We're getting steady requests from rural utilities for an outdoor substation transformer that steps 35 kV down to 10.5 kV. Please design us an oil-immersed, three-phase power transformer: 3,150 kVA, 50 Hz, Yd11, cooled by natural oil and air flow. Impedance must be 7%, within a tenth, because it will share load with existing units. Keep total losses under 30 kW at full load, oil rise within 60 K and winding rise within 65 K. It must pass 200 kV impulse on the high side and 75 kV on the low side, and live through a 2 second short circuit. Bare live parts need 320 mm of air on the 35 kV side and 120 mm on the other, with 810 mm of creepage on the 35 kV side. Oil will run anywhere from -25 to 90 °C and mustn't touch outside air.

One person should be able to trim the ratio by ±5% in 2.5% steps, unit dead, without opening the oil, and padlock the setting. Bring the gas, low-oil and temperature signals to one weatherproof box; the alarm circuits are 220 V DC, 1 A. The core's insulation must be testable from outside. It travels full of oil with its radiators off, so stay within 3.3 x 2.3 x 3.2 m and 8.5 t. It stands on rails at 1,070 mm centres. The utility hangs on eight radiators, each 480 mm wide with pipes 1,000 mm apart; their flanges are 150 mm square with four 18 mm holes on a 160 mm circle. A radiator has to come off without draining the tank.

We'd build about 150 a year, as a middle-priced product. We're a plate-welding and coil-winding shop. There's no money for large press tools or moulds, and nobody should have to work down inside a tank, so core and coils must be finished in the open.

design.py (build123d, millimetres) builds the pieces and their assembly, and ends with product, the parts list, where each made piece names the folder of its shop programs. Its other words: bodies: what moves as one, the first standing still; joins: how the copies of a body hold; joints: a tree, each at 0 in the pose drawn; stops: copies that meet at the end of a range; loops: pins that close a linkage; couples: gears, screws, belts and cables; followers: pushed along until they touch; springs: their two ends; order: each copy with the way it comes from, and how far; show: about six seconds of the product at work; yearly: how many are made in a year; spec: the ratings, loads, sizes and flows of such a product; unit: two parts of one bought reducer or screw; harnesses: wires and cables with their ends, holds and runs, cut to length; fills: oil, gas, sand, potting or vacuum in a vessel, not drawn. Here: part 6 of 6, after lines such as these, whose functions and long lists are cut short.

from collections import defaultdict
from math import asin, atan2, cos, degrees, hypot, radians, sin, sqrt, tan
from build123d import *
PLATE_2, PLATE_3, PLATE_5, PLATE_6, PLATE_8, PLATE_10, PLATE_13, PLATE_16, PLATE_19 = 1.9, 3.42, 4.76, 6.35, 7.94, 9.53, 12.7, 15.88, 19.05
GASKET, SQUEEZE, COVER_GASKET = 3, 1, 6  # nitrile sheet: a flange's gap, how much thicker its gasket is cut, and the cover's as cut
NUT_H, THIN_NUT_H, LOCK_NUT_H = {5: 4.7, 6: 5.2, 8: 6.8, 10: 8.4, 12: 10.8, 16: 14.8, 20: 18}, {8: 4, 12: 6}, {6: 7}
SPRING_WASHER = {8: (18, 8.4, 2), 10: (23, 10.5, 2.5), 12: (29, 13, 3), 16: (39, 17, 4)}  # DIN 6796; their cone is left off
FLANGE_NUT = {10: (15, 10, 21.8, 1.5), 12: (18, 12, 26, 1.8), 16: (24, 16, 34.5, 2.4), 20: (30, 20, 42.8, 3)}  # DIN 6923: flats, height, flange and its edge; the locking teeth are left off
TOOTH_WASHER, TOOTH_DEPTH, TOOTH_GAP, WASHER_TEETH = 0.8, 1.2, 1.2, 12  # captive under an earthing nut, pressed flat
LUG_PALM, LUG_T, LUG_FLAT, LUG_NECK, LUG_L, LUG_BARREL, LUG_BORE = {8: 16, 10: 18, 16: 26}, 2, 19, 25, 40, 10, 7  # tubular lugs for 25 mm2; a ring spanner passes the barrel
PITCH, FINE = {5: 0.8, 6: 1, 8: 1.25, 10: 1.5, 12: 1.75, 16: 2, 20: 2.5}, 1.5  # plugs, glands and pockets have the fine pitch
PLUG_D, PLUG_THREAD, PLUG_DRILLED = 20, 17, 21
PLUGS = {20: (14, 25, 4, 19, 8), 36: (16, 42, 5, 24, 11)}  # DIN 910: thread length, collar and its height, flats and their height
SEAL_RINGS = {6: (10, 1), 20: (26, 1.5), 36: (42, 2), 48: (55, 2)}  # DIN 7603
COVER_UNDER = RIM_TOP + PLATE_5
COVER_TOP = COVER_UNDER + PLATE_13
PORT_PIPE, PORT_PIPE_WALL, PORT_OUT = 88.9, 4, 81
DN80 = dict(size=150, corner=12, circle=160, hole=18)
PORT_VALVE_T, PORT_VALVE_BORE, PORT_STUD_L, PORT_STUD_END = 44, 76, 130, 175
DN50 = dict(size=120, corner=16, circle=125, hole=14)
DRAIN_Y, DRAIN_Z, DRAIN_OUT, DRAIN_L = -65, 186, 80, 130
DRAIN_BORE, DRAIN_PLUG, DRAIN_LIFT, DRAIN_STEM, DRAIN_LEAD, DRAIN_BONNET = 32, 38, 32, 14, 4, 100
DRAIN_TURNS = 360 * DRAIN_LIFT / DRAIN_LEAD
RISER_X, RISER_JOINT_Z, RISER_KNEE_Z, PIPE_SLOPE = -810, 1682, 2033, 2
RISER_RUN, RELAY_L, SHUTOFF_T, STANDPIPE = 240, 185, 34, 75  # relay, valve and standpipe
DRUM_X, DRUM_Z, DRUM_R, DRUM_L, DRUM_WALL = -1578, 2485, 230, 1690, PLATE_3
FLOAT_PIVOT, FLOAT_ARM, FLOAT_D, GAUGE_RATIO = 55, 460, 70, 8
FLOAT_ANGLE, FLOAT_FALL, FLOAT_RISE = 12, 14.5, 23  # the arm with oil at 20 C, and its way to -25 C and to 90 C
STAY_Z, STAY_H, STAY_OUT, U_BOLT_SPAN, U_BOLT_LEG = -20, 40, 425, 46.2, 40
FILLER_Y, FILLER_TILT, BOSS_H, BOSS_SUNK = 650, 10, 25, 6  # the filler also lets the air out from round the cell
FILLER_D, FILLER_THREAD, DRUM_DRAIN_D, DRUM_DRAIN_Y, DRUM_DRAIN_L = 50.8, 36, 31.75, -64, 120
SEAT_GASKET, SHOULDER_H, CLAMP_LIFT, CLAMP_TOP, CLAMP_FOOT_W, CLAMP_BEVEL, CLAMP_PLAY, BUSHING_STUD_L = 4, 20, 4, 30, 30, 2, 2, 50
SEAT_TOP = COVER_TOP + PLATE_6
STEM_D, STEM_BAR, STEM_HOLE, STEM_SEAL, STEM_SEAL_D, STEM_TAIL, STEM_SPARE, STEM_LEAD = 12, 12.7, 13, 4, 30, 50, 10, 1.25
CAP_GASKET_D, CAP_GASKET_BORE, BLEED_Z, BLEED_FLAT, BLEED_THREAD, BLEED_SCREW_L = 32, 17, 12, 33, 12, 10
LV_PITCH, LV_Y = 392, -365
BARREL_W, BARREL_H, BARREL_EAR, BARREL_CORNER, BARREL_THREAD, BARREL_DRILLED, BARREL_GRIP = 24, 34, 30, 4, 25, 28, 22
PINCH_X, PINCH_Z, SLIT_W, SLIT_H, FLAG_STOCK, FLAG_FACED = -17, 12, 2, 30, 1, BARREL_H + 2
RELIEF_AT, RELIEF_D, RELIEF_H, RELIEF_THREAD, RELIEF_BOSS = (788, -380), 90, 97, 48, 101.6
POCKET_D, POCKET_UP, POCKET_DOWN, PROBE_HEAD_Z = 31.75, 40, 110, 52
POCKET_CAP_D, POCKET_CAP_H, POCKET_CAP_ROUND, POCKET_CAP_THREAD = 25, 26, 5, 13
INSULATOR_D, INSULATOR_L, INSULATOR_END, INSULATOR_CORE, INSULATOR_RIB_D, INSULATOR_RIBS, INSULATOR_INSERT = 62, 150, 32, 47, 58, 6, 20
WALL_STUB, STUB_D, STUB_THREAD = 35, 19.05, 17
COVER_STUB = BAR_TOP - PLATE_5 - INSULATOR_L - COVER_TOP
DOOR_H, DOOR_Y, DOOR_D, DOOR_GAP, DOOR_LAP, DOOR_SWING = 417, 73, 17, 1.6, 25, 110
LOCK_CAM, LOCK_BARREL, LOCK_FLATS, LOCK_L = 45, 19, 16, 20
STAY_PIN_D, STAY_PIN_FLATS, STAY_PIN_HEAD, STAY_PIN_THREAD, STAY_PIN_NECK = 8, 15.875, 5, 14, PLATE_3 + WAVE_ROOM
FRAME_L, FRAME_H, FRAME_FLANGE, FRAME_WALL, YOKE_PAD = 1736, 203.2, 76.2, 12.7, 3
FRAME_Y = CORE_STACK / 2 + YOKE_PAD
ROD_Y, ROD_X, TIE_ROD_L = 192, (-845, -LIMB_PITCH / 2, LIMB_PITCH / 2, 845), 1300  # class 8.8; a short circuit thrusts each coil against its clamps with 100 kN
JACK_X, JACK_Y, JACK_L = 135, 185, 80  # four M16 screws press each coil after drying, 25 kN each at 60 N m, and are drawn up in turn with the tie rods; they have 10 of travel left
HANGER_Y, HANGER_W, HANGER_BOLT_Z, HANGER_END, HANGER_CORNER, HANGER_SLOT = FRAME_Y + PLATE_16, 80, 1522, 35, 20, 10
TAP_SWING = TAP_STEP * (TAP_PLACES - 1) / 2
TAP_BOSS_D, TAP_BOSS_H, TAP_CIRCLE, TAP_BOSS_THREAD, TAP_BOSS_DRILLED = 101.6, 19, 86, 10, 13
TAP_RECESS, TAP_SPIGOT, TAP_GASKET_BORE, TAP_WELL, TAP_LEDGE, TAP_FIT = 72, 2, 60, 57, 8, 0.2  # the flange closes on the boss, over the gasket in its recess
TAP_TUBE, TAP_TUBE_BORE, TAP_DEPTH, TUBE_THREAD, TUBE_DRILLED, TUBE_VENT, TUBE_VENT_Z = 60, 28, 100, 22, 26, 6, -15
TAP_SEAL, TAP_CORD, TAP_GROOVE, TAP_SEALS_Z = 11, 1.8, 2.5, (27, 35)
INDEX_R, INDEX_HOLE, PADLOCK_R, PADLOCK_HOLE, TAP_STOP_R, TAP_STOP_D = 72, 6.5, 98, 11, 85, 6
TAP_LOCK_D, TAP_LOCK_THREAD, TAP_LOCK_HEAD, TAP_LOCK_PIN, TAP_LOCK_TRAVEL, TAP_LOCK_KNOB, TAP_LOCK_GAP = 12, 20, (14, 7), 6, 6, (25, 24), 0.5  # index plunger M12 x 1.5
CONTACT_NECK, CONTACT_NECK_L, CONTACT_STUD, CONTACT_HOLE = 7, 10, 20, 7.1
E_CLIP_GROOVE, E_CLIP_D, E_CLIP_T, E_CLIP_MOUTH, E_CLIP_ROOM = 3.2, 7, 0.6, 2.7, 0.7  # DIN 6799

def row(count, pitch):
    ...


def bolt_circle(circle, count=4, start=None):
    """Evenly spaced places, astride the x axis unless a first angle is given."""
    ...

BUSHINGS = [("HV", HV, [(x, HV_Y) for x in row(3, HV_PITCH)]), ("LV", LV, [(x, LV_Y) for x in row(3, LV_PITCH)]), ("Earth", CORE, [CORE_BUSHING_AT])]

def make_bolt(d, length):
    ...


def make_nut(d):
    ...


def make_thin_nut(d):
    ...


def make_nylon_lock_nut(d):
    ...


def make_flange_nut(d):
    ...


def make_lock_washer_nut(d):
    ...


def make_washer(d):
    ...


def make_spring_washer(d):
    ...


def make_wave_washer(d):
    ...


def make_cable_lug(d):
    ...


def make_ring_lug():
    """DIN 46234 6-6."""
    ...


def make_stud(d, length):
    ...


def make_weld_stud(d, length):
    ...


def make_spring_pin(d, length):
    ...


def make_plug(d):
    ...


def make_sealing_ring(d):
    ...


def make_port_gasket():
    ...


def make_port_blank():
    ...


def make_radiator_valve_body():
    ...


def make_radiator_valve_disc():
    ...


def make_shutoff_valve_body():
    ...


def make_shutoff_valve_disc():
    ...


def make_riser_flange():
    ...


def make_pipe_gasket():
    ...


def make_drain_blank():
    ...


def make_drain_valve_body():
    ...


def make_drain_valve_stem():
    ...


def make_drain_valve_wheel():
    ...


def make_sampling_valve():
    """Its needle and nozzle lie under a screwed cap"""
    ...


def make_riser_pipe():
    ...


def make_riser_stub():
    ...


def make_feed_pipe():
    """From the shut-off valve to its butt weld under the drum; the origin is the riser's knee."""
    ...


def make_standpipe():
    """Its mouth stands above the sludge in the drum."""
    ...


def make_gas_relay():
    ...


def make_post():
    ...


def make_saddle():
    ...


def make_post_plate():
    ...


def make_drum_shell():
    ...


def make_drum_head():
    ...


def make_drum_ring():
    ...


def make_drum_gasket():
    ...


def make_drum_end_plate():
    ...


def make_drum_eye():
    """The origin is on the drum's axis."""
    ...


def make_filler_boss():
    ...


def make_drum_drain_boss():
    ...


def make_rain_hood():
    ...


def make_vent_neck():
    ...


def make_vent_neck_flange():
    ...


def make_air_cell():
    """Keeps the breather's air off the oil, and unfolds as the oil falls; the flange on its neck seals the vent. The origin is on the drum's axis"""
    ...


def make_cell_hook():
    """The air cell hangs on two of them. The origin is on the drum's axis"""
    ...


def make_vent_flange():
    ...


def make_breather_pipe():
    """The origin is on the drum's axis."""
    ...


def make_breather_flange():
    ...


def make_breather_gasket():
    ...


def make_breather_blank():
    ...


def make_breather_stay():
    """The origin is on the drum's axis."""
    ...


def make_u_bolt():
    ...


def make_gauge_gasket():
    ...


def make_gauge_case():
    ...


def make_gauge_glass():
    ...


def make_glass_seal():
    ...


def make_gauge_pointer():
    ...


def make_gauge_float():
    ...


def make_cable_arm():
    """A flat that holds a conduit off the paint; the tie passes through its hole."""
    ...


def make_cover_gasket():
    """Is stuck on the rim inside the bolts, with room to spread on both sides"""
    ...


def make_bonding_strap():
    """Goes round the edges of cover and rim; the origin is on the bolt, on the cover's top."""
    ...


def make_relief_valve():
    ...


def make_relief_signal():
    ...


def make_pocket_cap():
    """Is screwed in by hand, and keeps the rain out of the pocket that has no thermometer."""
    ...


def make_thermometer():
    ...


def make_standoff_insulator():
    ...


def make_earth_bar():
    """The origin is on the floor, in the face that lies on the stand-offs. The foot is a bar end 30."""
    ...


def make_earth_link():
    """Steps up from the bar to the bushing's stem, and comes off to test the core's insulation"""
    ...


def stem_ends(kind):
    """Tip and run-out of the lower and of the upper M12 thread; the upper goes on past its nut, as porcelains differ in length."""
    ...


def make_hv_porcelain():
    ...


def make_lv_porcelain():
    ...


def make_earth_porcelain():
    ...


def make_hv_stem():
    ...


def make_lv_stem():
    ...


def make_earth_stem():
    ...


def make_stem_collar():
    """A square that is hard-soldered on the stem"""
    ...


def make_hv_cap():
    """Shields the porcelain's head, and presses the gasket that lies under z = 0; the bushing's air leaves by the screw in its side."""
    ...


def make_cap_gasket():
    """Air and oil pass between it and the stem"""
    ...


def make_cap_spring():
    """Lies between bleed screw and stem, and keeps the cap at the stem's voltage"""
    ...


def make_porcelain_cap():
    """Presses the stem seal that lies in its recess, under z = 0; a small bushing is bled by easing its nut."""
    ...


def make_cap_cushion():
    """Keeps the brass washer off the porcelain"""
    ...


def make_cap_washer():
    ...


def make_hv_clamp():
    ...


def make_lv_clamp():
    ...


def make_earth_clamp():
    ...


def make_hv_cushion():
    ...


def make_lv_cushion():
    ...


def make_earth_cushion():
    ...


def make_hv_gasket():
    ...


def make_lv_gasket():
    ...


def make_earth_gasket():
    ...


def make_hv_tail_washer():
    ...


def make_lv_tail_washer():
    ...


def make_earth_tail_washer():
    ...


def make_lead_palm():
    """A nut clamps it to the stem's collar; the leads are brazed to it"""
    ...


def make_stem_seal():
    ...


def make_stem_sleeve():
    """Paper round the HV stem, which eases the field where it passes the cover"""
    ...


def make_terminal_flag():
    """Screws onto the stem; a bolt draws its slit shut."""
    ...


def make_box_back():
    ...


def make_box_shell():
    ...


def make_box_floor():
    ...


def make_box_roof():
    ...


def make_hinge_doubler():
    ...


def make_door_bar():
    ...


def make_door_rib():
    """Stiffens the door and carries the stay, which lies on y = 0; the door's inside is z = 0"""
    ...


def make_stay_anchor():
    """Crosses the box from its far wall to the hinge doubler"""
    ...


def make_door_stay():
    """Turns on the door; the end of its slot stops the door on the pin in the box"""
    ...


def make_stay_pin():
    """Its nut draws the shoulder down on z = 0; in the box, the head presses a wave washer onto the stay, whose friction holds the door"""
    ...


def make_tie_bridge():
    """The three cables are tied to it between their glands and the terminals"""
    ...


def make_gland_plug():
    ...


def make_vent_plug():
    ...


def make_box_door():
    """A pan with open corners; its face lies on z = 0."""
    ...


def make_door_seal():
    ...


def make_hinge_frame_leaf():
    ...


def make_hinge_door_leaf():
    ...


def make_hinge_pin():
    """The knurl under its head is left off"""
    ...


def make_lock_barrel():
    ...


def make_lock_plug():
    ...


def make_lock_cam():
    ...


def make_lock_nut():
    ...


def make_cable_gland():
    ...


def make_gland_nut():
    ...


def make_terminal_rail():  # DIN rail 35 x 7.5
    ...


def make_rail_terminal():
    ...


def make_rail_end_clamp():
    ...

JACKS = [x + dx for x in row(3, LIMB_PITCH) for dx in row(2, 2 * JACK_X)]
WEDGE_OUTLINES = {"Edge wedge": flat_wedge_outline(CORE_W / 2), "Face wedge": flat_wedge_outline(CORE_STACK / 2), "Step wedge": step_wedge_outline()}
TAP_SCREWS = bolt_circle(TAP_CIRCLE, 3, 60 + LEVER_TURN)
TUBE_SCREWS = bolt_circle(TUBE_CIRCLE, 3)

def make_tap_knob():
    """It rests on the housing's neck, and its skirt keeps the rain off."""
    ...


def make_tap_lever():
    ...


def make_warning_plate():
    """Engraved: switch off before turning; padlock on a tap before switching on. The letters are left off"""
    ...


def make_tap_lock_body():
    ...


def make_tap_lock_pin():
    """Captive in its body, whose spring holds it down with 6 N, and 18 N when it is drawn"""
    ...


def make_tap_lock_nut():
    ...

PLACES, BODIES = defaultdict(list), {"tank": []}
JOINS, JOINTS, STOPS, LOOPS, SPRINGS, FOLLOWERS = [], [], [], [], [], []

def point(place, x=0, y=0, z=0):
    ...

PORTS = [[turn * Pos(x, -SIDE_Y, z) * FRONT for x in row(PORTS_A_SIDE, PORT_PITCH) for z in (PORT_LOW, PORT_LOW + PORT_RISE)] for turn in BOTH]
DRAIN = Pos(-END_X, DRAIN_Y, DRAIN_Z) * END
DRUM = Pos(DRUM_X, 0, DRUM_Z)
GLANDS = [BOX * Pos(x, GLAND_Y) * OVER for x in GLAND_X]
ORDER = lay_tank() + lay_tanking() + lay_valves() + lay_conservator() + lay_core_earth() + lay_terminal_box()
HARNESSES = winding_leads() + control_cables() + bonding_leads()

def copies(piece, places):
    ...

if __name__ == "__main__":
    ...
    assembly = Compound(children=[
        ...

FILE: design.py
        PLACES["Tap knob"][0] * make_tap_knob(),  # Tap knob-1
        PLACES["Tap lever"][0] * make_tap_lever(),  # Tap lever-1
        PLACES["Warning plate"][0] * make_warning_plate(),  # Warning plate-1
        PLACES["Spring pin 5x50"][0] * make_spring_pin(5, 50),  # Spring pin 5x50-1
        PLACES["Tap lock body"][0] * make_tap_lock_body(),  # Tap lock body-1
        PLACES["Tap lock pin"][0] * make_tap_lock_pin(),  # Tap lock pin-1
        PLACES["Tap lock nut"][0] * make_tap_lock_nut(),  # Tap lock nut-1
        *copies(make_hv_stem(), PLACES["HV stem"]),  # HV stem
        *copies(make_stem_collar(), PLACES["Stem collar"]),  # Stem collar
        *copies(make_stem_sleeve(), PLACES["Stem sleeve"]),  # Stem sleeve
        *copies(make_hv_porcelain(), PLACES["HV porcelain"]),  # HV porcelain
        *copies(make_hv_cushion(), PLACES["HV cushion"]),  # HV cushion
        *copies(make_hv_tail_washer(), PLACES["HV tail washer"]),  # HV tail washer
        *copies(make_nut(12), PLACES["Brass nut M12"]),  # Brass nut M12
        *copies(make_cap_gasket(), PLACES["Cap gasket"]),  # Cap gasket
        *copies(make_hv_cap(), PLACES["HV cap"]),  # HV cap
        *copies(make_stem_seal(), PLACES["Stem seal"]),  # Stem seal
        *copies(make_porcelain_cap(), PLACES["Porcelain cap"]),  # Porcelain cap
        *copies(make_cap_cushion(), PLACES["Cap cushion"]),  # Cap cushion
        *copies(make_cap_washer(), PLACES["Cap washer"]),  # Cap washer
        *copies(make_cap_spring(), PLACES["Cap spring"]),  # Cap spring
        *copies(make_sealing_ring(6), PLACES["Sealing ring M6"]),  # Sealing ring M6
        *copies(make_bolt(6, 10), PLACES["Bleed screw M6x10"]),  # Bleed screw M6x10
        *copies(make_terminal_flag(), PLACES["Terminal flag"]),  # Terminal flag
        *copies(make_spring_washer(8), PLACES["Spring washer M8"]),  # Spring washer M8
        *copies(make_bolt(8, 25), PLACES["Bolt M8x25"]),  # Bolt M8x25
        *copies(make_hv_gasket(), PLACES["HV gasket"]),  # HV gasket
        *copies(make_lead_palm(), PLACES["Lead palm"]),  # Lead palm
        *copies(make_spring_washer(12), PLACES["Spring washer M12"]),  # Spring washer M12
        *copies(make_hv_clamp(), PLACES["HV clamp"]),  # HV clamp
        *copies(make_flange_nut(10), PLACES["Flange nut M10"]),  # Flange nut M10
        *copies(make_lv_stem(), PLACES["LV stem"]),  # LV stem
        *copies(make_lv_porcelain(), PLACES["LV porcelain"]),  # LV porcelain
        *copies(make_lv_cushion(), PLACES["LV cushion"]),  # LV cushion
        *copies(make_lv_tail_washer(), PLACES["LV tail washer"]),  # LV tail washer
        *copies(make_lv_gasket(), PLACES["LV gasket"]),  # LV gasket
        *copies(make_lv_clamp(), PLACES["LV clamp"]),  # LV clamp
        PLACES["Earth stem"][0] * make_earth_stem(),  # Earth stem-1
        PLACES["Earth porcelain"][0] * make_earth_porcelain(),  # Earth porcelain-1
        PLACES["Earth cushion"][0] * make_earth_cushion(),  # Earth cushion-1
        PLACES["Earth tail washer"][0] * make_earth_tail_washer(),  # Earth tail washer-1
        PLACES["Earth gasket"][0] * make_earth_gasket(),  # Earth gasket-1
        *copies(make_earth_clamp(), PLACES["Earth clamp"]),  # Earth clamp
        *copies(make_washer(16), PLACES["Washer M16"]),  # Washer M16
        *copies(make_bolt(16, 40), PLACES["Bolt M16x40"]),  # Bolt M16x40
        *copies(make_cable_lug(10), PLACES["Cable lug M10"]),  # Cable lug M10
        *copies(make_spring_washer(10), PLACES["Spring washer M10"]),  # Spring washer M10
        *copies(make_nut(10), PLACES["Nut M10"]),  # Nut M10
        PLACES["Cover gasket"][0] * make_cover_gasket(),  # Cover gasket-1
        *copies(make_bolt(12, 50), PLACES["Bolt M12x50"]),  # Bolt M12x50
        *copies(make_bonding_strap(), PLACES["Bonding strap"]),  # Bonding strap
        *copies(make_bolt(12, 55), PLACES["Bolt M12x55"]),  # Bolt M12x55
        *copies(make_port_gasket(), PLACES["Port gasket"]),  # Port gasket
        *copies(make_radiator_valve_body(), PLACES["Radiator valve body"]),  # Radiator valve body
        *copies(make_radiator_valve_disc(), PLACES["Radiator valve disc"]),  # Radiator valve disc
        *copies(make_port_blank(), PLACES["Port blank"]),  # Port blank
        *copies(make_stud(16, 130), PLACES["Stud M16x130"]),  # Stud M16x130
        *copies(make_cable_lug(16), PLACES["Cable lug M16"]),  # Cable lug M16
        *copies(make_flange_nut(16), PLACES["Flange nut M16"]),  # Flange nut M16
        PLACES["Drain valve body"][0] * make_drain_valve_body(),  # Drain valve body-1
        PLACES["Drain valve stem"][0] * make_drain_valve_stem(),  # Drain valve stem-1
        PLACES["Drain valve wheel"][0] * make_drain_valve_wheel(),  # Drain valve wheel-1
        *copies(make_pipe_gasket(), PLACES["Pipe gasket"]),  # Pipe gasket
        *copies(make_bolt(12, 30), PLACES["Bolt M12x30"]),  # Bolt M12x30
        PLACES["Drain blank"][0] * make_drain_blank(),  # Drain blank-1
        *copies(make_bolt(12, 40), PLACES["Bolt M12x40"]),  # Bolt M12x40
        PLACES["Sealing ring M48"][0] * make_sealing_ring(48),  # Sealing ring M48-1
        PLACES["Relief valve"][0] * make_relief_valve(),  # Relief valve-1
        PLACES["Relief signal"][0] * make_relief_signal(),  # Relief signal-1
        *copies(make_sealing_ring(20), PLACES["Sealing ring M20"]),  # Sealing ring M20
        PLACES["Sampling valve"][0] * make_sampling_valve(),  # Sampling valve-1
        PLACES["Thermometer"][0] * make_thermometer(),  # Thermometer-1
        PLACES["Pocket cap"][0] * make_pocket_cap(),  # Pocket cap-1
        *copies(make_plug(20), PLACES["Plug M20"]),  # Plug M20
        *copies(make_post(), PLACES["Post"]),  # Post
        *copies(make_post_plate(), PLACES["Post plate"]),  # Post plate
        PLACES["Cable arm"][0] * make_cable_arm(),  # Cable arm-1
        *copies(make_bolt(16, 70), PLACES["Bolt M16x70"]),  # Bolt M16x70
        PLACES["Riser pipe"][0] * make_riser_pipe(),  # Riser pipe-1
        PLACES["Riser stub"][0] * make_riser_stub(),  # Riser stub-1
        *copies(make_riser_flange(), PLACES["Riser flange"]),  # Riser flange
        *copies(make_bolt(12, 45), PLACES["Bolt M12x45"]),  # Bolt M12x45
        PLACES["Gas relay"][0] * make_gas_relay(),  # Gas relay-1
        PLACES["Shutoff valve body"][0] * make_shutoff_valve_body(),  # Shutoff valve body-1
        PLACES["Shutoff valve disc"][0] * make_shutoff_valve_disc(),  # Shutoff valve disc-1
        PLACES["Drum shell"][0] * make_drum_shell(),  # Drum shell-1
        *copies(make_cell_hook(), PLACES["Cell hook"]),  # Cell hook
        PLACES["Drum head"][0] * make_drum_head(),  # Drum head-1
        PLACES["Drum ring"][0] * make_drum_ring(),  # Drum ring-1
        PLACES["Vent neck"][0] * make_vent_neck(),  # Vent neck-1
        PLACES["Standpipe"][0] * make_standpipe(),  # Standpipe-1
        PLACES["Feed pipe"][0] * make_feed_pipe(),  # Feed pipe-1
        *copies(make_drum_eye(), PLACES["Drum eye"]),  # Drum eye
        *copies(make_saddle(), PLACES["Saddle"]),  # Saddle
        PLACES["Filler boss"][0] * make_filler_boss(),  # Filler boss-1
        PLACES["Breather stay"][0] * make_breather_stay(),  # Breather stay-1
        PLACES["Vent neck flange"][0] * make_vent_neck_flange(),  # Vent neck flange-1
        PLACES["Drum drain boss"][0] * make_drum_drain_boss(),  # Drum drain boss-1
        PLACES["Sealing ring M36"][0] * make_sealing_ring(36),  # Sealing ring M36-1
        PLACES["Plug M36"][0] * make_plug(36),  # Plug M36-1
        PLACES["Air cell"][0] * make_air_cell(),  # Air cell-1
        PLACES["Drum end plate"][0] * make_drum_end_plate(),  # Drum end plate-1
        *copies(make_weld_stud(10, 30), PLACES["Weld stud M10x30"]),  # Weld stud M10x30
        PLACES["Rain hood"][0] * make_rain_hood(),  # Rain hood-1
        PLACES["Gauge case"][0] * make_gauge_case(),  # Gauge case-1
        PLACES["Gauge glass"][0] * make_gauge_glass(),  # Gauge glass-1
        PLACES["Gauge pointer"][0] * make_gauge_pointer(),  # Gauge pointer-1
        PLACES["Gauge float"][0] * make_gauge_float(),  # Gauge float-1
        PLACES["Glass seal"][0] * make_glass_seal(),  # Glass seal-1
        PLACES["Gauge gasket"][0] * make_gauge_gasket(),  # Gauge gasket-1
        PLACES["Drum gasket"][0] * make_drum_gasket(),  # Drum gasket-1
        PLACES["Breather pipe"][0] * make_breather_pipe(),  # Breather pipe-1
        PLACES["Vent flange"][0] * make_vent_flange(),  # Vent flange-1
        PLACES["Breather flange"][0] * make_breather_flange(),  # Breather flange-1
        *copies(make_bolt(10, 35), PLACES["Bolt M10x35"]),  # Bolt M10x35
        PLACES["Breather gasket"][0] * make_breather_gasket(),  # Breather gasket-1
        PLACES["Breather blank"][0] * make_breather_blank(),  # Breather blank-1
        *copies(make_bolt(10, 30), PLACES["Bolt M10x30"]),  # Bolt M10x30
        PLACES["U bolt"][0] * make_u_bolt(),  # U bolt-1
        *copies(make_nut(8), PLACES["Nut M8"]),  # Nut M8
        *copies(make_bolt(16, 50), PLACES["Bolt M16x50"]),  # Bolt M16x50
        *copies(make_bolt(12, 35), PLACES["Bolt M12x35"]),  # Bolt M12x35
        *copies(make_standoff_insulator(), PLACES["Standoff insulator"]),  # Standoff insulator
        PLACES["Earth bar"][0] * make_earth_bar(),  # Earth bar-1
        *copies(make_bolt(10, 20), PLACES["Bolt M10x20"]),  # Bolt M10x20
        PLACES["Earth link"][0] * make_earth_link(),  # Earth link-1
        *copies(make_bolt(10, 25), PLACES["Bolt M10x25"]),  # Bolt M10x25
        PLACES["Nut M12"][0] * make_nut(12),  # Nut M12-1
        PLACES["Box back"][0] * make_box_back(),  # Box back-1
        PLACES["Box shell"][0] * make_box_shell(),  # Box shell-1
        PLACES["Box door"][0] * make_box_door(),  # Box door-1
        PLACES["Door seal"][0] * make_door_seal(),  # Door seal-1
        *copies(make_hinge_frame_leaf(), PLACES["Hinge frame leaf"]),  # Hinge frame leaf
        *copies(make_hinge_door_leaf(), PLACES["Hinge door leaf"]),  # Hinge door leaf
        *copies(make_hinge_pin(), PLACES["Hinge pin"]),  # Hinge pin
        PLACES["Lock barrel"][0] * make_lock_barrel(),  # Lock barrel-1
        PLACES["Lock plug"][0] * make_lock_plug(),  # Lock plug-1
        PLACES["Lock cam"][0] * make_lock_cam(),  # Lock cam-1
        PLACES["Lock nut"][0] * make_lock_nut(),  # Lock nut-1
        PLACES["Hinge doubler"][0] * make_hinge_doubler(),  # Hinge doubler-1
        PLACES["Door bar"][0] * make_door_bar(),  # Door bar-1
        PLACES["Door rib"][0] * make_door_rib(),  # Door rib-1
        PLACES["Stay anchor"][0] * make_stay_anchor(),  # Stay anchor-1
        *copies(make_weld_stud(6, 12), PLACES["Weld stud M6x12"]),  # Weld stud M6x12
        *copies(make_lock_washer_nut(6), PLACES["Lock washer nut M6"]),  # Lock washer nut M6
        *copies(make_ring_lug(), PLACES["Ring lug"]),  # Ring lug
        PLACES["Door stay"][0] * make_door_stay(),  # Door stay-1
        *copies(make_stay_pin(), PLACES["Stay pin"]),  # Stay pin
        PLACES["Wave washer M8"][0] * make_wave_washer(8),  # Wave washer M8-1
        *copies(make_nylon_lock_nut(6), PLACES["Nylon lock nut M6"]),  # Nylon lock nut M6
        *copies(make_weld_stud(5, 8), PLACES["Weld stud M5x8"]),  # Weld stud M5x8
        PLACES["Tie bridge"][0] * make_tie_bridge(),  # Tie bridge-1
        PLACES["Box floor"][0] * make_box_floor(),  # Box floor-1
        PLACES["Box roof"][0] * make_box_roof(),  # Box roof-1
        PLACES["Terminal rail"][0] * make_terminal_rail(),  # Terminal rail-1
        *copies(make_rail_end_clamp(), PLACES["Rail end clamp"]),  # Rail end clamp
        *copies(make_rail_terminal(), PLACES["Earth terminal"]),  # Earth terminal
        *copies(make_rail_terminal(), PLACES["Rail terminal"]),  # Rail terminal
        *copies(make_nut(5), PLACES["Nut M5"]),  # Nut M5
        *copies(make_cable_gland(), PLACES["Cable gland"]),  # Cable gland
        *copies(make_gland_nut(), PLACES["Gland nut"]),  # Gland nut
        PLACES["Vent plug"][0] * make_vent_plug(),  # Vent plug-1
        PLACES["Thin nut M8"][0] * make_thin_nut(8),  # Thin nut M8-1
        PLACES["Gland plug"][0] * make_gland_plug(),  # Gland plug-1
        PLACES["Cable lug M8"][0] * make_cable_lug(8),  # Cable lug M8-1
        PLACES["Bolt M8x20"][0] * make_bolt(8, 20),  # Bolt M8x20-1
        PLACES["Lock washer nut M8"][0] * make_lock_washer_nut(8),  # Lock washer nut M8-1
    ])

# ================================================================ product
GREY, ZINC, RED, PRIMER = "#d6d9d5 paint", "zinc steel", "#d0141e paint", "#8c3a24 paint"
STEEL, STRONG, STAINLESS, LAMINATE = "mild steel S235", "structural steel S355", "stainless steel 304", "phenolic laminate"


def made(material, finish, *names, **more):
    return {name: {"folder": name.lower().replace(" ", "_"), "material": material, "finish": finish, **more} for name in names}


def bought(name, material, finish, grams, **more):
    return {"bought": name, "material": material, "finish": finish, "grams": grams, **more}


def thread(d, pitch, start, end, male=False, at=(0, 0)):
    return {"male": male, "d": d, "pitch": pitch, "from": [*at, start], "to": [*at, end]}

def fasteners():
    standards = {
        "Bolt": "ISO4017", "Bleed screw": "ISO4017", "Screw": "ISO4762", "Stud": "ROD", "Washer": "ISO7089", "Wave washer": "DIN137",
        "Nut": "ISO4032", "Brass nut": "ISO4032", "Thin nut": "ISO4035", "Nylon lock nut": "ISO7040",
    }
    pieces = {}
    for name in PLACES:
        kind, _, size = name.rpartition(" ")
        if kind in standards and size[-1].isdigit():
            pieces[name] = {"bought": f"{standards[kind]} {size}", **({"material": "brass", "finish": "tin"} if kind in ("Brass nut", "Bleed screw") else {"finish": ZINC})}
    for d, length in ((5, 8), (6, 12), (10, 20), (10, 30), (10, BUSHING_STUD_L)):
        pieces[f"Weld stud M{d}x{length}"] = bought(f"weld stud M{d} x {length}, ISO 13918, stainless A2-70", STAINLESS, STAINLESS, round(d * d * length / 160, 1), threads=[thread(d, PITCH[d], 0, length, True)])
    for d, (outer, inner, thick) in SPRING_WASHER.items():
        pieces[f"Spring washer M{d}"] = bought(f"conical spring washer DIN 6796 M{d}, zinc flake", "spring steel", ZINC, round((outer**2 - inner**2) * thick / 162))
    for d, grams in ((10, 13), (12, 21), (16, 52), (20, 100)):
        pieces[f"Flange nut M{d}"] = bought(f"serrated flange nut M{d}, class 8, zinc plated, DIN 6923", "steel, class 8", ZINC, grams, threads=[thread(d, PITCH[d], 0, FLANGE_NUT[d][1])])
    for d, grams in ((6, 2.9), (8, 6)):
        pieces[f"Lock washer nut M{d}"] = bought(f"hexagon nut M{d} with captive toothed lock washer", "steel", ZINC, grams, threads=[thread(d, PITCH[d], TOOTH_WASHER, TOOTH_WASHER + NUT_H[d])])
    for d, width in LUG_PALM.items():
        pieces[f"Cable lug M{d}"] = bought(f"tubular cable lug 25 mm2, M{d}, tinned copper", "copper", "tin", round(0.2 * width + 12))
    for d, length, grams in ((5, 24, 1.2), (5, 50, 2.6), (6, 18, 1.6)):
        pieces[f"Spring pin {d}x{length}"] = bought(f"slotted spring pin ISO 13337 {d} x {length}, light duty, stainless", "stainless spring steel 301", STAINLESS, grams, flexible=True)
    for d, (outer, thick) in SEAL_RINGS.items():
        pieces[f"Sealing ring M{d}"] = bought(f"flat sealing ring DIN 7603 {d} x {outer} x {thick}, copper, for M{d}", "copper", "copper", round((outer**2 - d**2) * thick / 150, 1))
    for d, grams in ((PLUG_D, 70), (FILLER_THREAD, 220)):
        pieces[f"Plug M{d}"] = bought(f"screw plug DIN910 M{d}x1.5, steel, hexagon head", "steel", ZINC, grams, threads=[thread(d, FINE, 0, -PLUGS[d][0], True)])
    return pieces


RADIATOR_VALVE = "transformer radiator butterfly valve DN80, 150 square, tapped M16, with grooved faces, spanner head and friction gland"
SHUTOFF_VALVE = "transformer butterfly valve DN50, 120 square, tapped M12, with grooved faces, lever and friction gland"
DRAIN_VALVE = "oil drain valve with grooved flanges DN50, bore 32 and handwheel"
LEVEL_GAUGE = "magnetic oil level gauge 160 with float, bevel gearbox 8:1 and level contacts 220 V 1 A"
RELIEF_VALVE = "pressure relief valve DN35, 35 kPa, M48 x 1.5, with signal pin"
TAP_LOCK = "index plunger M12x1.5, pin 6, travel 6, no rest position"
HINGE = "weld-on stainless loose-pin hinge 56 x 38"
LOCK = "keyed quarter-turn cabinet lock, barrel 19 x 20, with screwed tongue 45"

PIECES = {
    **made(STEEL, GREY, "Side stop", "End stop", "Skid channel", "Skid end plate", "Floor pin", "Sump boss", "Sampling boss", "Plate carrier", "Box bracket", "Wall stub", "Cover stub", "Cable arm", "Cable loop", "Tie pin"),
    **made(STEEL, GREY, "Port pipe", "Port flange", "Port gusset", "Port blank", "Drain pipe", "Drain flange", "Pipe flange", "Riser neck", "Riser pipe", "Riser stub", "Riser flange", "Feed pipe", "Standpipe"),
    **made(STEEL, GREY, "Arm web", "Arm flange", "Post", "Post plate", "Saddle", "Drum shell", "Drum head", "Drum ring", "Drum end plate", "Drum eye", "Filler boss", "Drum drain boss"),
    **made(STEEL, GREY, "Vent neck", "Vent neck flange", "Vent flange", "Breather pipe", "Breather flange", "Breather blank", "Breather stay", "Cell hook"),
    **made(STEEL, GREY, "Cover ear", "HV seat", "LV seat", "Earth seat", "Tap boss", "Tap knob", "Tap lever", "Relief boss", "Thermometer pocket"),
    **made(STRONG, GREY, "Tank floor", "Near wall", "Far wall", "Rim side bar", "Rim end bar", "Cover", "Rib", "Belt bar", "Belt short bar", "Belt end bar", "Lifting hook", "Cover lug", "Cover beam"),
    **made(STEEL, ZINC, "Drain blank", "Door stay"),
    **made(STEEL, PRIMER, "Hanger plate", "Core foot", "Yoke bridge"),
    **made(STEEL, "blackened steel", "Pressure cup"),
    **made(STRONG, PRIMER, "Yoke clamp", "Rod pillar"),
    **made(STAINLESS, STAINLESS, "Earth pad", "Rain hood", "Box back", "Box shell", "Box floor", "Box roof", "Box door", "Hinge doubler", "Door bar", "Door rib", "Stay anchor", "Tie bridge", "Cap spring"),
    **made(STAINLESS, STAINLESS, "Index plate", "Warning plate", "Tap spindle", "Contact axle"),
    **made("rubber NBR", "black rubber", "Cover gasket", "Port gasket", "Pipe gasket", "Drum gasket", "Breather gasket", "Gauge gasket", "Tap gasket"),
    **made("rubber NBR", "black rubber", "HV gasket", "LV gasket", "Earth gasket", "Stem seal", "Cap gasket"),
    **made("foam", "black foam", "Door seal"),
    **made("porcelain", "#24100f glaze", "HV porcelain", "LV porcelain", "Earth porcelain", "Porcelain cap"),
    **made("copper ETP", "tin", "Earth link", "Lead palm"),
    **made("copper ETP", "#e6b812 paint", "Earth bar"),
    **made("copper ETP", "black paint", "Bonding strap"),
    **made("copper ETP", "silver", "Fixed contact", "Contact ring"),
    **made("brass C360", "tin", "HV stem", "LV stem", "Earth stem", "Stem collar", "HV cap", "Cap washer", "Stay pin"),
    **made("brass CC754S", "tin", "Terminal flag"),
    **made("brass C360", "black paint", "Pocket cap"),
    **made("brass C360", "brass", "Contact plunger"),
    **made("brass C360", GREY, "Tap housing"),
    **made("aluminium 6061-T6", GREY, "HV clamp", "LV clamp", "Earth clamp"),
    **made(LAMINATE, "#6b4226 plastic", "HV tail washer", "LV tail washer", "Earth tail washer", "Contact deck", "Drive plate"),
    **made("G10 laminate", "#b4c08c plastic", "Tap tube", "Tap shaft", "Rotor peg"),
    **made("spring steel", "spring steel", "Contact spring"),
    **made("grain-oriented electrical steel", "#5b6068 steel", "Yoke", "Outer limb", "Middle limb"),
    **made("copper winding", "copper", "LV coil", "HV coil"),
    **made("insulation winding", "#b98a4e paper", "Core cylinder", "Barrier cylinder", "Inner ladder", "Outer ladder", "LV collar", "Stem sleeve", "Tie rod tube"),
    **made("insulation winding", "#b4c08c plastic", "Yoke band"),
    **made("pressboard", "#b98a4e paper", "Yoke pad", "Foot pad", "Phase board", "Cap cushion"),
    **made("pressboard", "#b98a4e paper", "HV cushion", "LV cushion", "Earth cushion", flexible=True),
    **made("laminated pressboard", "#b98a4e paper", "Duct stick", "Spacer column", "End ring"),
    **made("densified wood", "beech", "Yoke cradle", "Core end block", "Coil beam", "Lead cleat"),
    **made("beech", "beech", *WEDGE_OUTLINES),
    **fasteners(),
    "Tap shaft seal": {"bought": f"ORING {TAP_SEAL}x{TAP_CORD}", "material": "rubber NBR"},
    "Tap lock body": bought(TAP_LOCK, "steel", ZINC, 16, threads=[thread(TAP_LOCK_D, FINE, -1, -TAP_LOCK_THREAD, True)]),
    "Tap lock pin": bought(TAP_LOCK, "steel pin, blackened, with a pa6 knob", "black plastic", 16),
    "Tap lock nut": {"bought": f"ISO4035 M{TAP_LOCK_D}x{FINE}", "finish": ZINC},
    "Axle clip": {"bought": f"DIN6799 {E_CLIP_GROOVE}"},
    "Insulating bolt M8x30": bought("hexagon bolt M8 x 30, glass-epoxy, insulating", "G10 laminate", "#b4c08c plastic", 4, threads=[thread(8, PITCH[8], 0, -30, True)]),
    "Ring lug": bought("ring cable lug DIN 46234 6-6, for 4 to 6 mm2, tinned copper", "copper", "tin", 1.7),
    "U bolt": bought("U-bolt M8 for pipe 38", "steel", ZINC, 60, threads=[{"male": True, "d": 8, "pitch": 1.25, "from": [x, 15, 0], "to": [x, U_BOLT_LEG, 0]} for x in row(2, U_BOLT_SPAN)]),
    "Radiator valve body": bought(RADIATOR_VALVE, "steel", "#c9ccc8 paint", 6480, threads=[thread(16, PITCH[16], -GASKET, PORT_VALVE_T + GASKET, at=at) for at in bolt_circle(DN80["circle"])]),
    "Radiator valve disc": bought(RADIATOR_VALVE, "steel", ZINC, 270),
    "Shutoff valve body": bought(SHUTOFF_VALVE, "steel", "#c9ccc8 paint", 3580, threads=[thread(12, PITCH[12], -GASKET, SHUTOFF_T + GASKET, at=at) for at in bolt_circle(DN50["circle"])]),
    "Shutoff valve disc": bought(SHUTOFF_VALVE, "steel", ZINC, 230),
    "Drain valve body": bought(DRAIN_VALVE, "cast iron", "#8e9297 paint", 5000, threads=[{"male": False, "d": DRAIN_STEM, "pitch": DRAIN_LEAD, "from": [0, 60, DRAIN_L / 2], "to": [0, DRAIN_BONNET, DRAIN_L / 2]}]),
    "Drain valve stem": bought(DRAIN_VALVE, "brass", "nickel", 500, threads=[thread(DRAIN_STEM, DRAIN_LEAD, 25, DRAIN_BONNET + 5, True)]),
    "Drain valve wheel": bought(DRAIN_VALVE, "cast iron", RED, 380),
    "Sampling valve": bought("oil sampling valve M20 x 1.5, brass, with sealing cap", "brass", "nickel", 190, threads=[thread(PLUG_D, FINE, 0, -14, True)]),
    "Gas relay": bought("double-float gas relay DN50, alarm 200 cm3, trip 1 m/s, contacts 220 V 1 A", "aluminium", GREY, 4200),
    "Air cell": bought("conservator air cell 430 x 1560, nitrile on nylon cloth, with flanged neck and two hanging tabs", "rubber NBR", "black rubber", 3000),
    "Gauge case": bought(LEVEL_GAUGE, "aluminium", GREY, 2600),
    "Gauge glass": bought(LEVEL_GAUGE, "glass", "clear", 90),
    "Glass seal": bought(LEVEL_GAUGE, "rubber NBR", "black rubber", 7),
    "Gauge pointer": bought(LEVEL_GAUGE, "aluminium", "black paint", 12),
    "Gauge float": bought(LEVEL_GAUGE, STAINLESS, STAINLESS, 110),
    "Relief valve": bought(RELIEF_VALVE, "aluminium", GREY, 900, threads=[thread(RELIEF_THREAD, 1.5, 0, -16, True)]),
    "Relief signal": bought(RELIEF_VALVE, "aluminium", RED, 30),
    "Thermometer": bought("resistance thermometer Pt100 with head, M20 x 1.5, stem 135", STAINLESS, "aluminium", 420, threads=[thread(20, 1.5, 0, -14, True)]),
    "Standoff insulator": bought("ribbed stand-off insulator 62 x 150, M10 inserts", "BMC", "#d0141e plastic", 760, threads=[thread(10, PITCH[10], z, z + INSULATOR_INSERT) for z in (0, INSULATOR_L - INSULATOR_INSERT)]),
    "Hinge frame leaf": bought(f"{HINGE}, frame leaf", STAINLESS, STAINLESS, 28),
    "Hinge door leaf": bought(f"{HINGE}, door leaf", STAINLESS, STAINLESS, 20),
    "Hinge pin": bought(f"{HINGE}, knurled pin", STAINLESS, STAINLESS, 9.6),
    "Lock barrel": bought(LOCK, "zinc die-cast", "chrome", 21, threads=[thread(LOCK_BARREL, 1, 0, -LOCK_L, True)]),
    "Lock plug": bought(LOCK, "zinc die-cast", "chrome", 16),
    "Lock cam": bought(LOCK, "steel", ZINC, 14),
    "Lock nut": bought(LOCK, ZINC, ZINC, 3.2, threads=[thread(LOCK_BARREL, 1, 0, 3)]),
    "Cable gland": bought("brass cable gland M25 x 1.5, cable 10 to 17 mm, IP68", "brass", "nickel", 73, threads=[thread(25, 1.5, 0, -8, True)]),
    "Gland plug": bought("brass blanking plug M25 x 1.5, IP68", "brass", "nickel", 45, threads=[thread(25, FINE, 0, -8, True)]),
    "Vent plug": bought("membrane vent plug M8, stainless, IP66", STAINLESS, STAINLESS, 6, threads=[thread(8, PITCH[8], 0, -8, True)]),
    "Gland nut": bought("brass gland locknut M25 x 1.5", "brass", "nickel", 7, threads=[thread(25, 1.5, 0, 4)]),
    "Terminal rail": bought("DIN rail 35 x 7.5, slotted, 200 long", "steel", ZINC, 66),
    "Rail terminal": bought("rail terminal 4 mm2 32 A", "PA6-GF30 V0", "light grey plastic", 8.7),
    "Earth terminal": bought("rail earth terminal 4 mm2, with spring foot", "PA6-GF30 V0", "#9ac434 plastic", 19),
    "Rail end clamp": bought("screw end clip for DIN rail 35", "PA6-GF30 V0", "dark grey plastic", 10),
}
THREADS = {
    "Sump boss": [thread(PLUG_D, FINE, 0, -PLUG_THREAD)],
    "Sampling boss": [thread(PLUG_D, FINE, 0, BOSS_H)],
    "Drum drain boss": [thread(PLUG_D, FINE, DRUM_DRAIN_L - PLUG_THREAD, DRUM_DRAIN_L)],
    "Filler boss": [thread(FILLER_THREAD, FINE, 0, BOSS_H)],
    "Relief boss": [thread(RELIEF_THREAD, FINE, 0, PLATE_16)],
    "Thermometer pocket": [thread(PLUG_D, FINE, POCKET_UP - PLUG_THREAD, POCKET_UP)],
    **{name: [thread(10, PITCH[10], length + 2 * PITCH[10], length + STUB_THREAD, True)] for name, length in (("Wall stub", WALL_STUB), ("Cover stub", COVER_STUB))},
    "Drain flange": [thread(12, PITCH[12], 0, PLATE_13, at=at) for at in bolt_circle(DN50["circle"])],
    **{name: [thread(16, PITCH[16], 0, PLATE_19, at=(0, y)) for y in row(2, 2 * ROD_Y)] for name in ("Core foot", "Yoke bridge")},
    "Cover ear": [thread(16, PITCH[16], 0, PLATE_19, at=(0, COVER_UNDER - HANGER_BOLT_Z))],
    "Yoke clamp": [thread(16, PITCH[16], FRAME_H / 2 - FRAME_WALL, FRAME_H / 2, at=(x, JACK_Y - FRAME_Y)) for x in JACKS],
    "HV cap": [{"male": False, "d": 6, "pitch": PITCH[6], "from": [0, BLEED_FLAT, BLEED_Z], "to": [0, BLEED_FLAT - BLEED_THREAD, BLEED_Z]}],
    "Tap boss": [thread(6, PITCH[6], TAP_BOSS_H - TAP_BOSS_THREAD, TAP_BOSS_H, at=at) for at in TAP_SCREWS],
    "Tap tube": [thread(d, PITCH[d], z, z + TUBE_THREAD, at=at) for d, z in ((6, TAP_SPIGOT - TUBE_THREAD), (8, -TAP_DEPTH)) for at in TUBE_SCREWS],
    "Tap lever": [thread(TAP_LOCK_D, FINE, 0, PLATE_10, at=(INDEX_R, 0))],
    "Fixed contact": [thread(6, PITCH[6], CONTACT_NECK_L + 2 * PITCH[6], CONTACT_STUD, True)],
    "Stay pin": [thread(6, PITCH[6], -2 * PITCH[6], -STAY_PIN_THREAD, True)],
    "Pocket cap": [thread(PLUG_D, FINE, 2 * FINE, POCKET_CAP_THREAD, True)],
    "Terminal flag": [thread(STEM_D, PITCH[STEM_D], 0, BARREL_THREAD), {"male": False, "d": 8, "pitch": PITCH[8], "from": [PINCH_X, SLIT_W / 2, PINCH_Z], "to": [PINCH_X, BARREL_W / 2, PINCH_Z]}],
    **{f"{name} stem": [thread(STEM_D, PITCH[STEM_D], tip, run_out, True) for tip, run_out in stem_ends(kind)] for name, kind, _ in BUSHINGS},
}
RADIATOR_JOINTS = [name for name in BODIES if name.startswith("radiator")]

product = {
    "name": "Oil-immersed power transformer 3150 kVA, 35/10.5 kV",
    "yearly": 150,
    "pieces": {name: {**piece, **({"threads": THREADS[name]} if name in THREADS else {})} for name, piece in PIECES.items()},
    "bodies": BODIES,
    "joins": JOINS,
    "joints": JOINTS,
    "stops": STOPS,
    "loops": LOOPS,
    "couples": [{"follows": "pointer", "drive": "float", "ratio": GAUGE_RATIO, "between": ["Gauge pointer-1", "Gauge float-1"], "unit": True}],
    "followers": FOLLOWERS,
    "springs": SPRINGS,
    "harnesses": HARNESSES,
    "order": ORDER,
    "fills": [{"in": "Tank floor-1", "of": "mineral oil", "litres": 1700}, {"in": "Drum shell-1", "of": "mineral oil", "litres": 130}],  # at 20 C
    "show": [
        {"move": {"door lock": 90, "tap lock": TAP_LOCK_TRAVEL}, "seconds": 0.7},
        {"move": {"door": DOOR_SWING, "tap": TAP_SWING, "float": -FLOAT_FALL}, "seconds": 1.8},
        {"move": {"drain valve": DRAIN_TURNS / 2, "shutoff valve": -90, "tap": -TAP_SWING, "float": FLOAT_RISE, **dict.fromkeys(RADIATOR_JOINTS, 90)}, "seconds": 2},
        {"move": {"door": 0, "tap": 0, "float": 0, "drain valve": 0, "shutoff valve": 0, **dict.fromkeys(RADIATOR_JOINTS, 0)}, "seconds": 1.5},
        {"move": {"door lock": 0, "tap lock": 0}, "seconds": 0.5},
    ],
    "spec": {
        "grams": 7_400_000,
        "size": [2960, 2015, 2880],
        "volts": 35000,
        "amps": 52,
        "hz": 50,
        "ka": 0.74,
        "bil_kv": 200,
        "watts_lost": 26000,
        "cooling": "ONAN",
        "ip": "IP54",  # the terminal box
        "loads": [{"in": "Near wall-1", "bar": 0.35}, {"on": "Lifting hook-1", "newtons": 22600, "way": [0, 0, 1]}],  # the relief valve's setting; a hook at the heavy end
        "flows": [
            {"of": "oil", "bar": 0.35, "in": point(DRUM, z=STANDPIPE - DRUM_R - 10), "out": [RISER_X, 0, COVER_TOP], "open": {"shutoff valve": 0}, "shut": {"shutoff valve": -90}},
            {"of": "oil", "bar": 0.35, "in": point(DRAIN, z=5), "out": point(DRAIN, z=DRAIN_OUT + DRAIN_L - 20), "open": {"drain valve": DRAIN_TURNS}, "shut": {"drain valve": 0}, "bore": DRAIN_BORE},
        ],
        "mates": [
            ["Port flange-3", "radiator seat", point(PORTS[0][2], z=PORT_OUT), [0, -1, 0]],
            ["Port flange-12", "radiator seat", point(PORTS[1][3], z=PORT_OUT), [0, 1, 0]],
            ["LV seat-2", "tank hole 24/250", [0, LV_Y, SEAT_TOP], [0, 0, 1]],
            ["Earth pad-1", "NEMA pad 2"],
            ["Earth bar-1", "bar end 30"],
            ["Terminal rail-1", "DIN rail"],
            ["Box back-1", "gland hole M25", point(GLANDS[1]), [1, 0, 0]],
        ],
    },
}
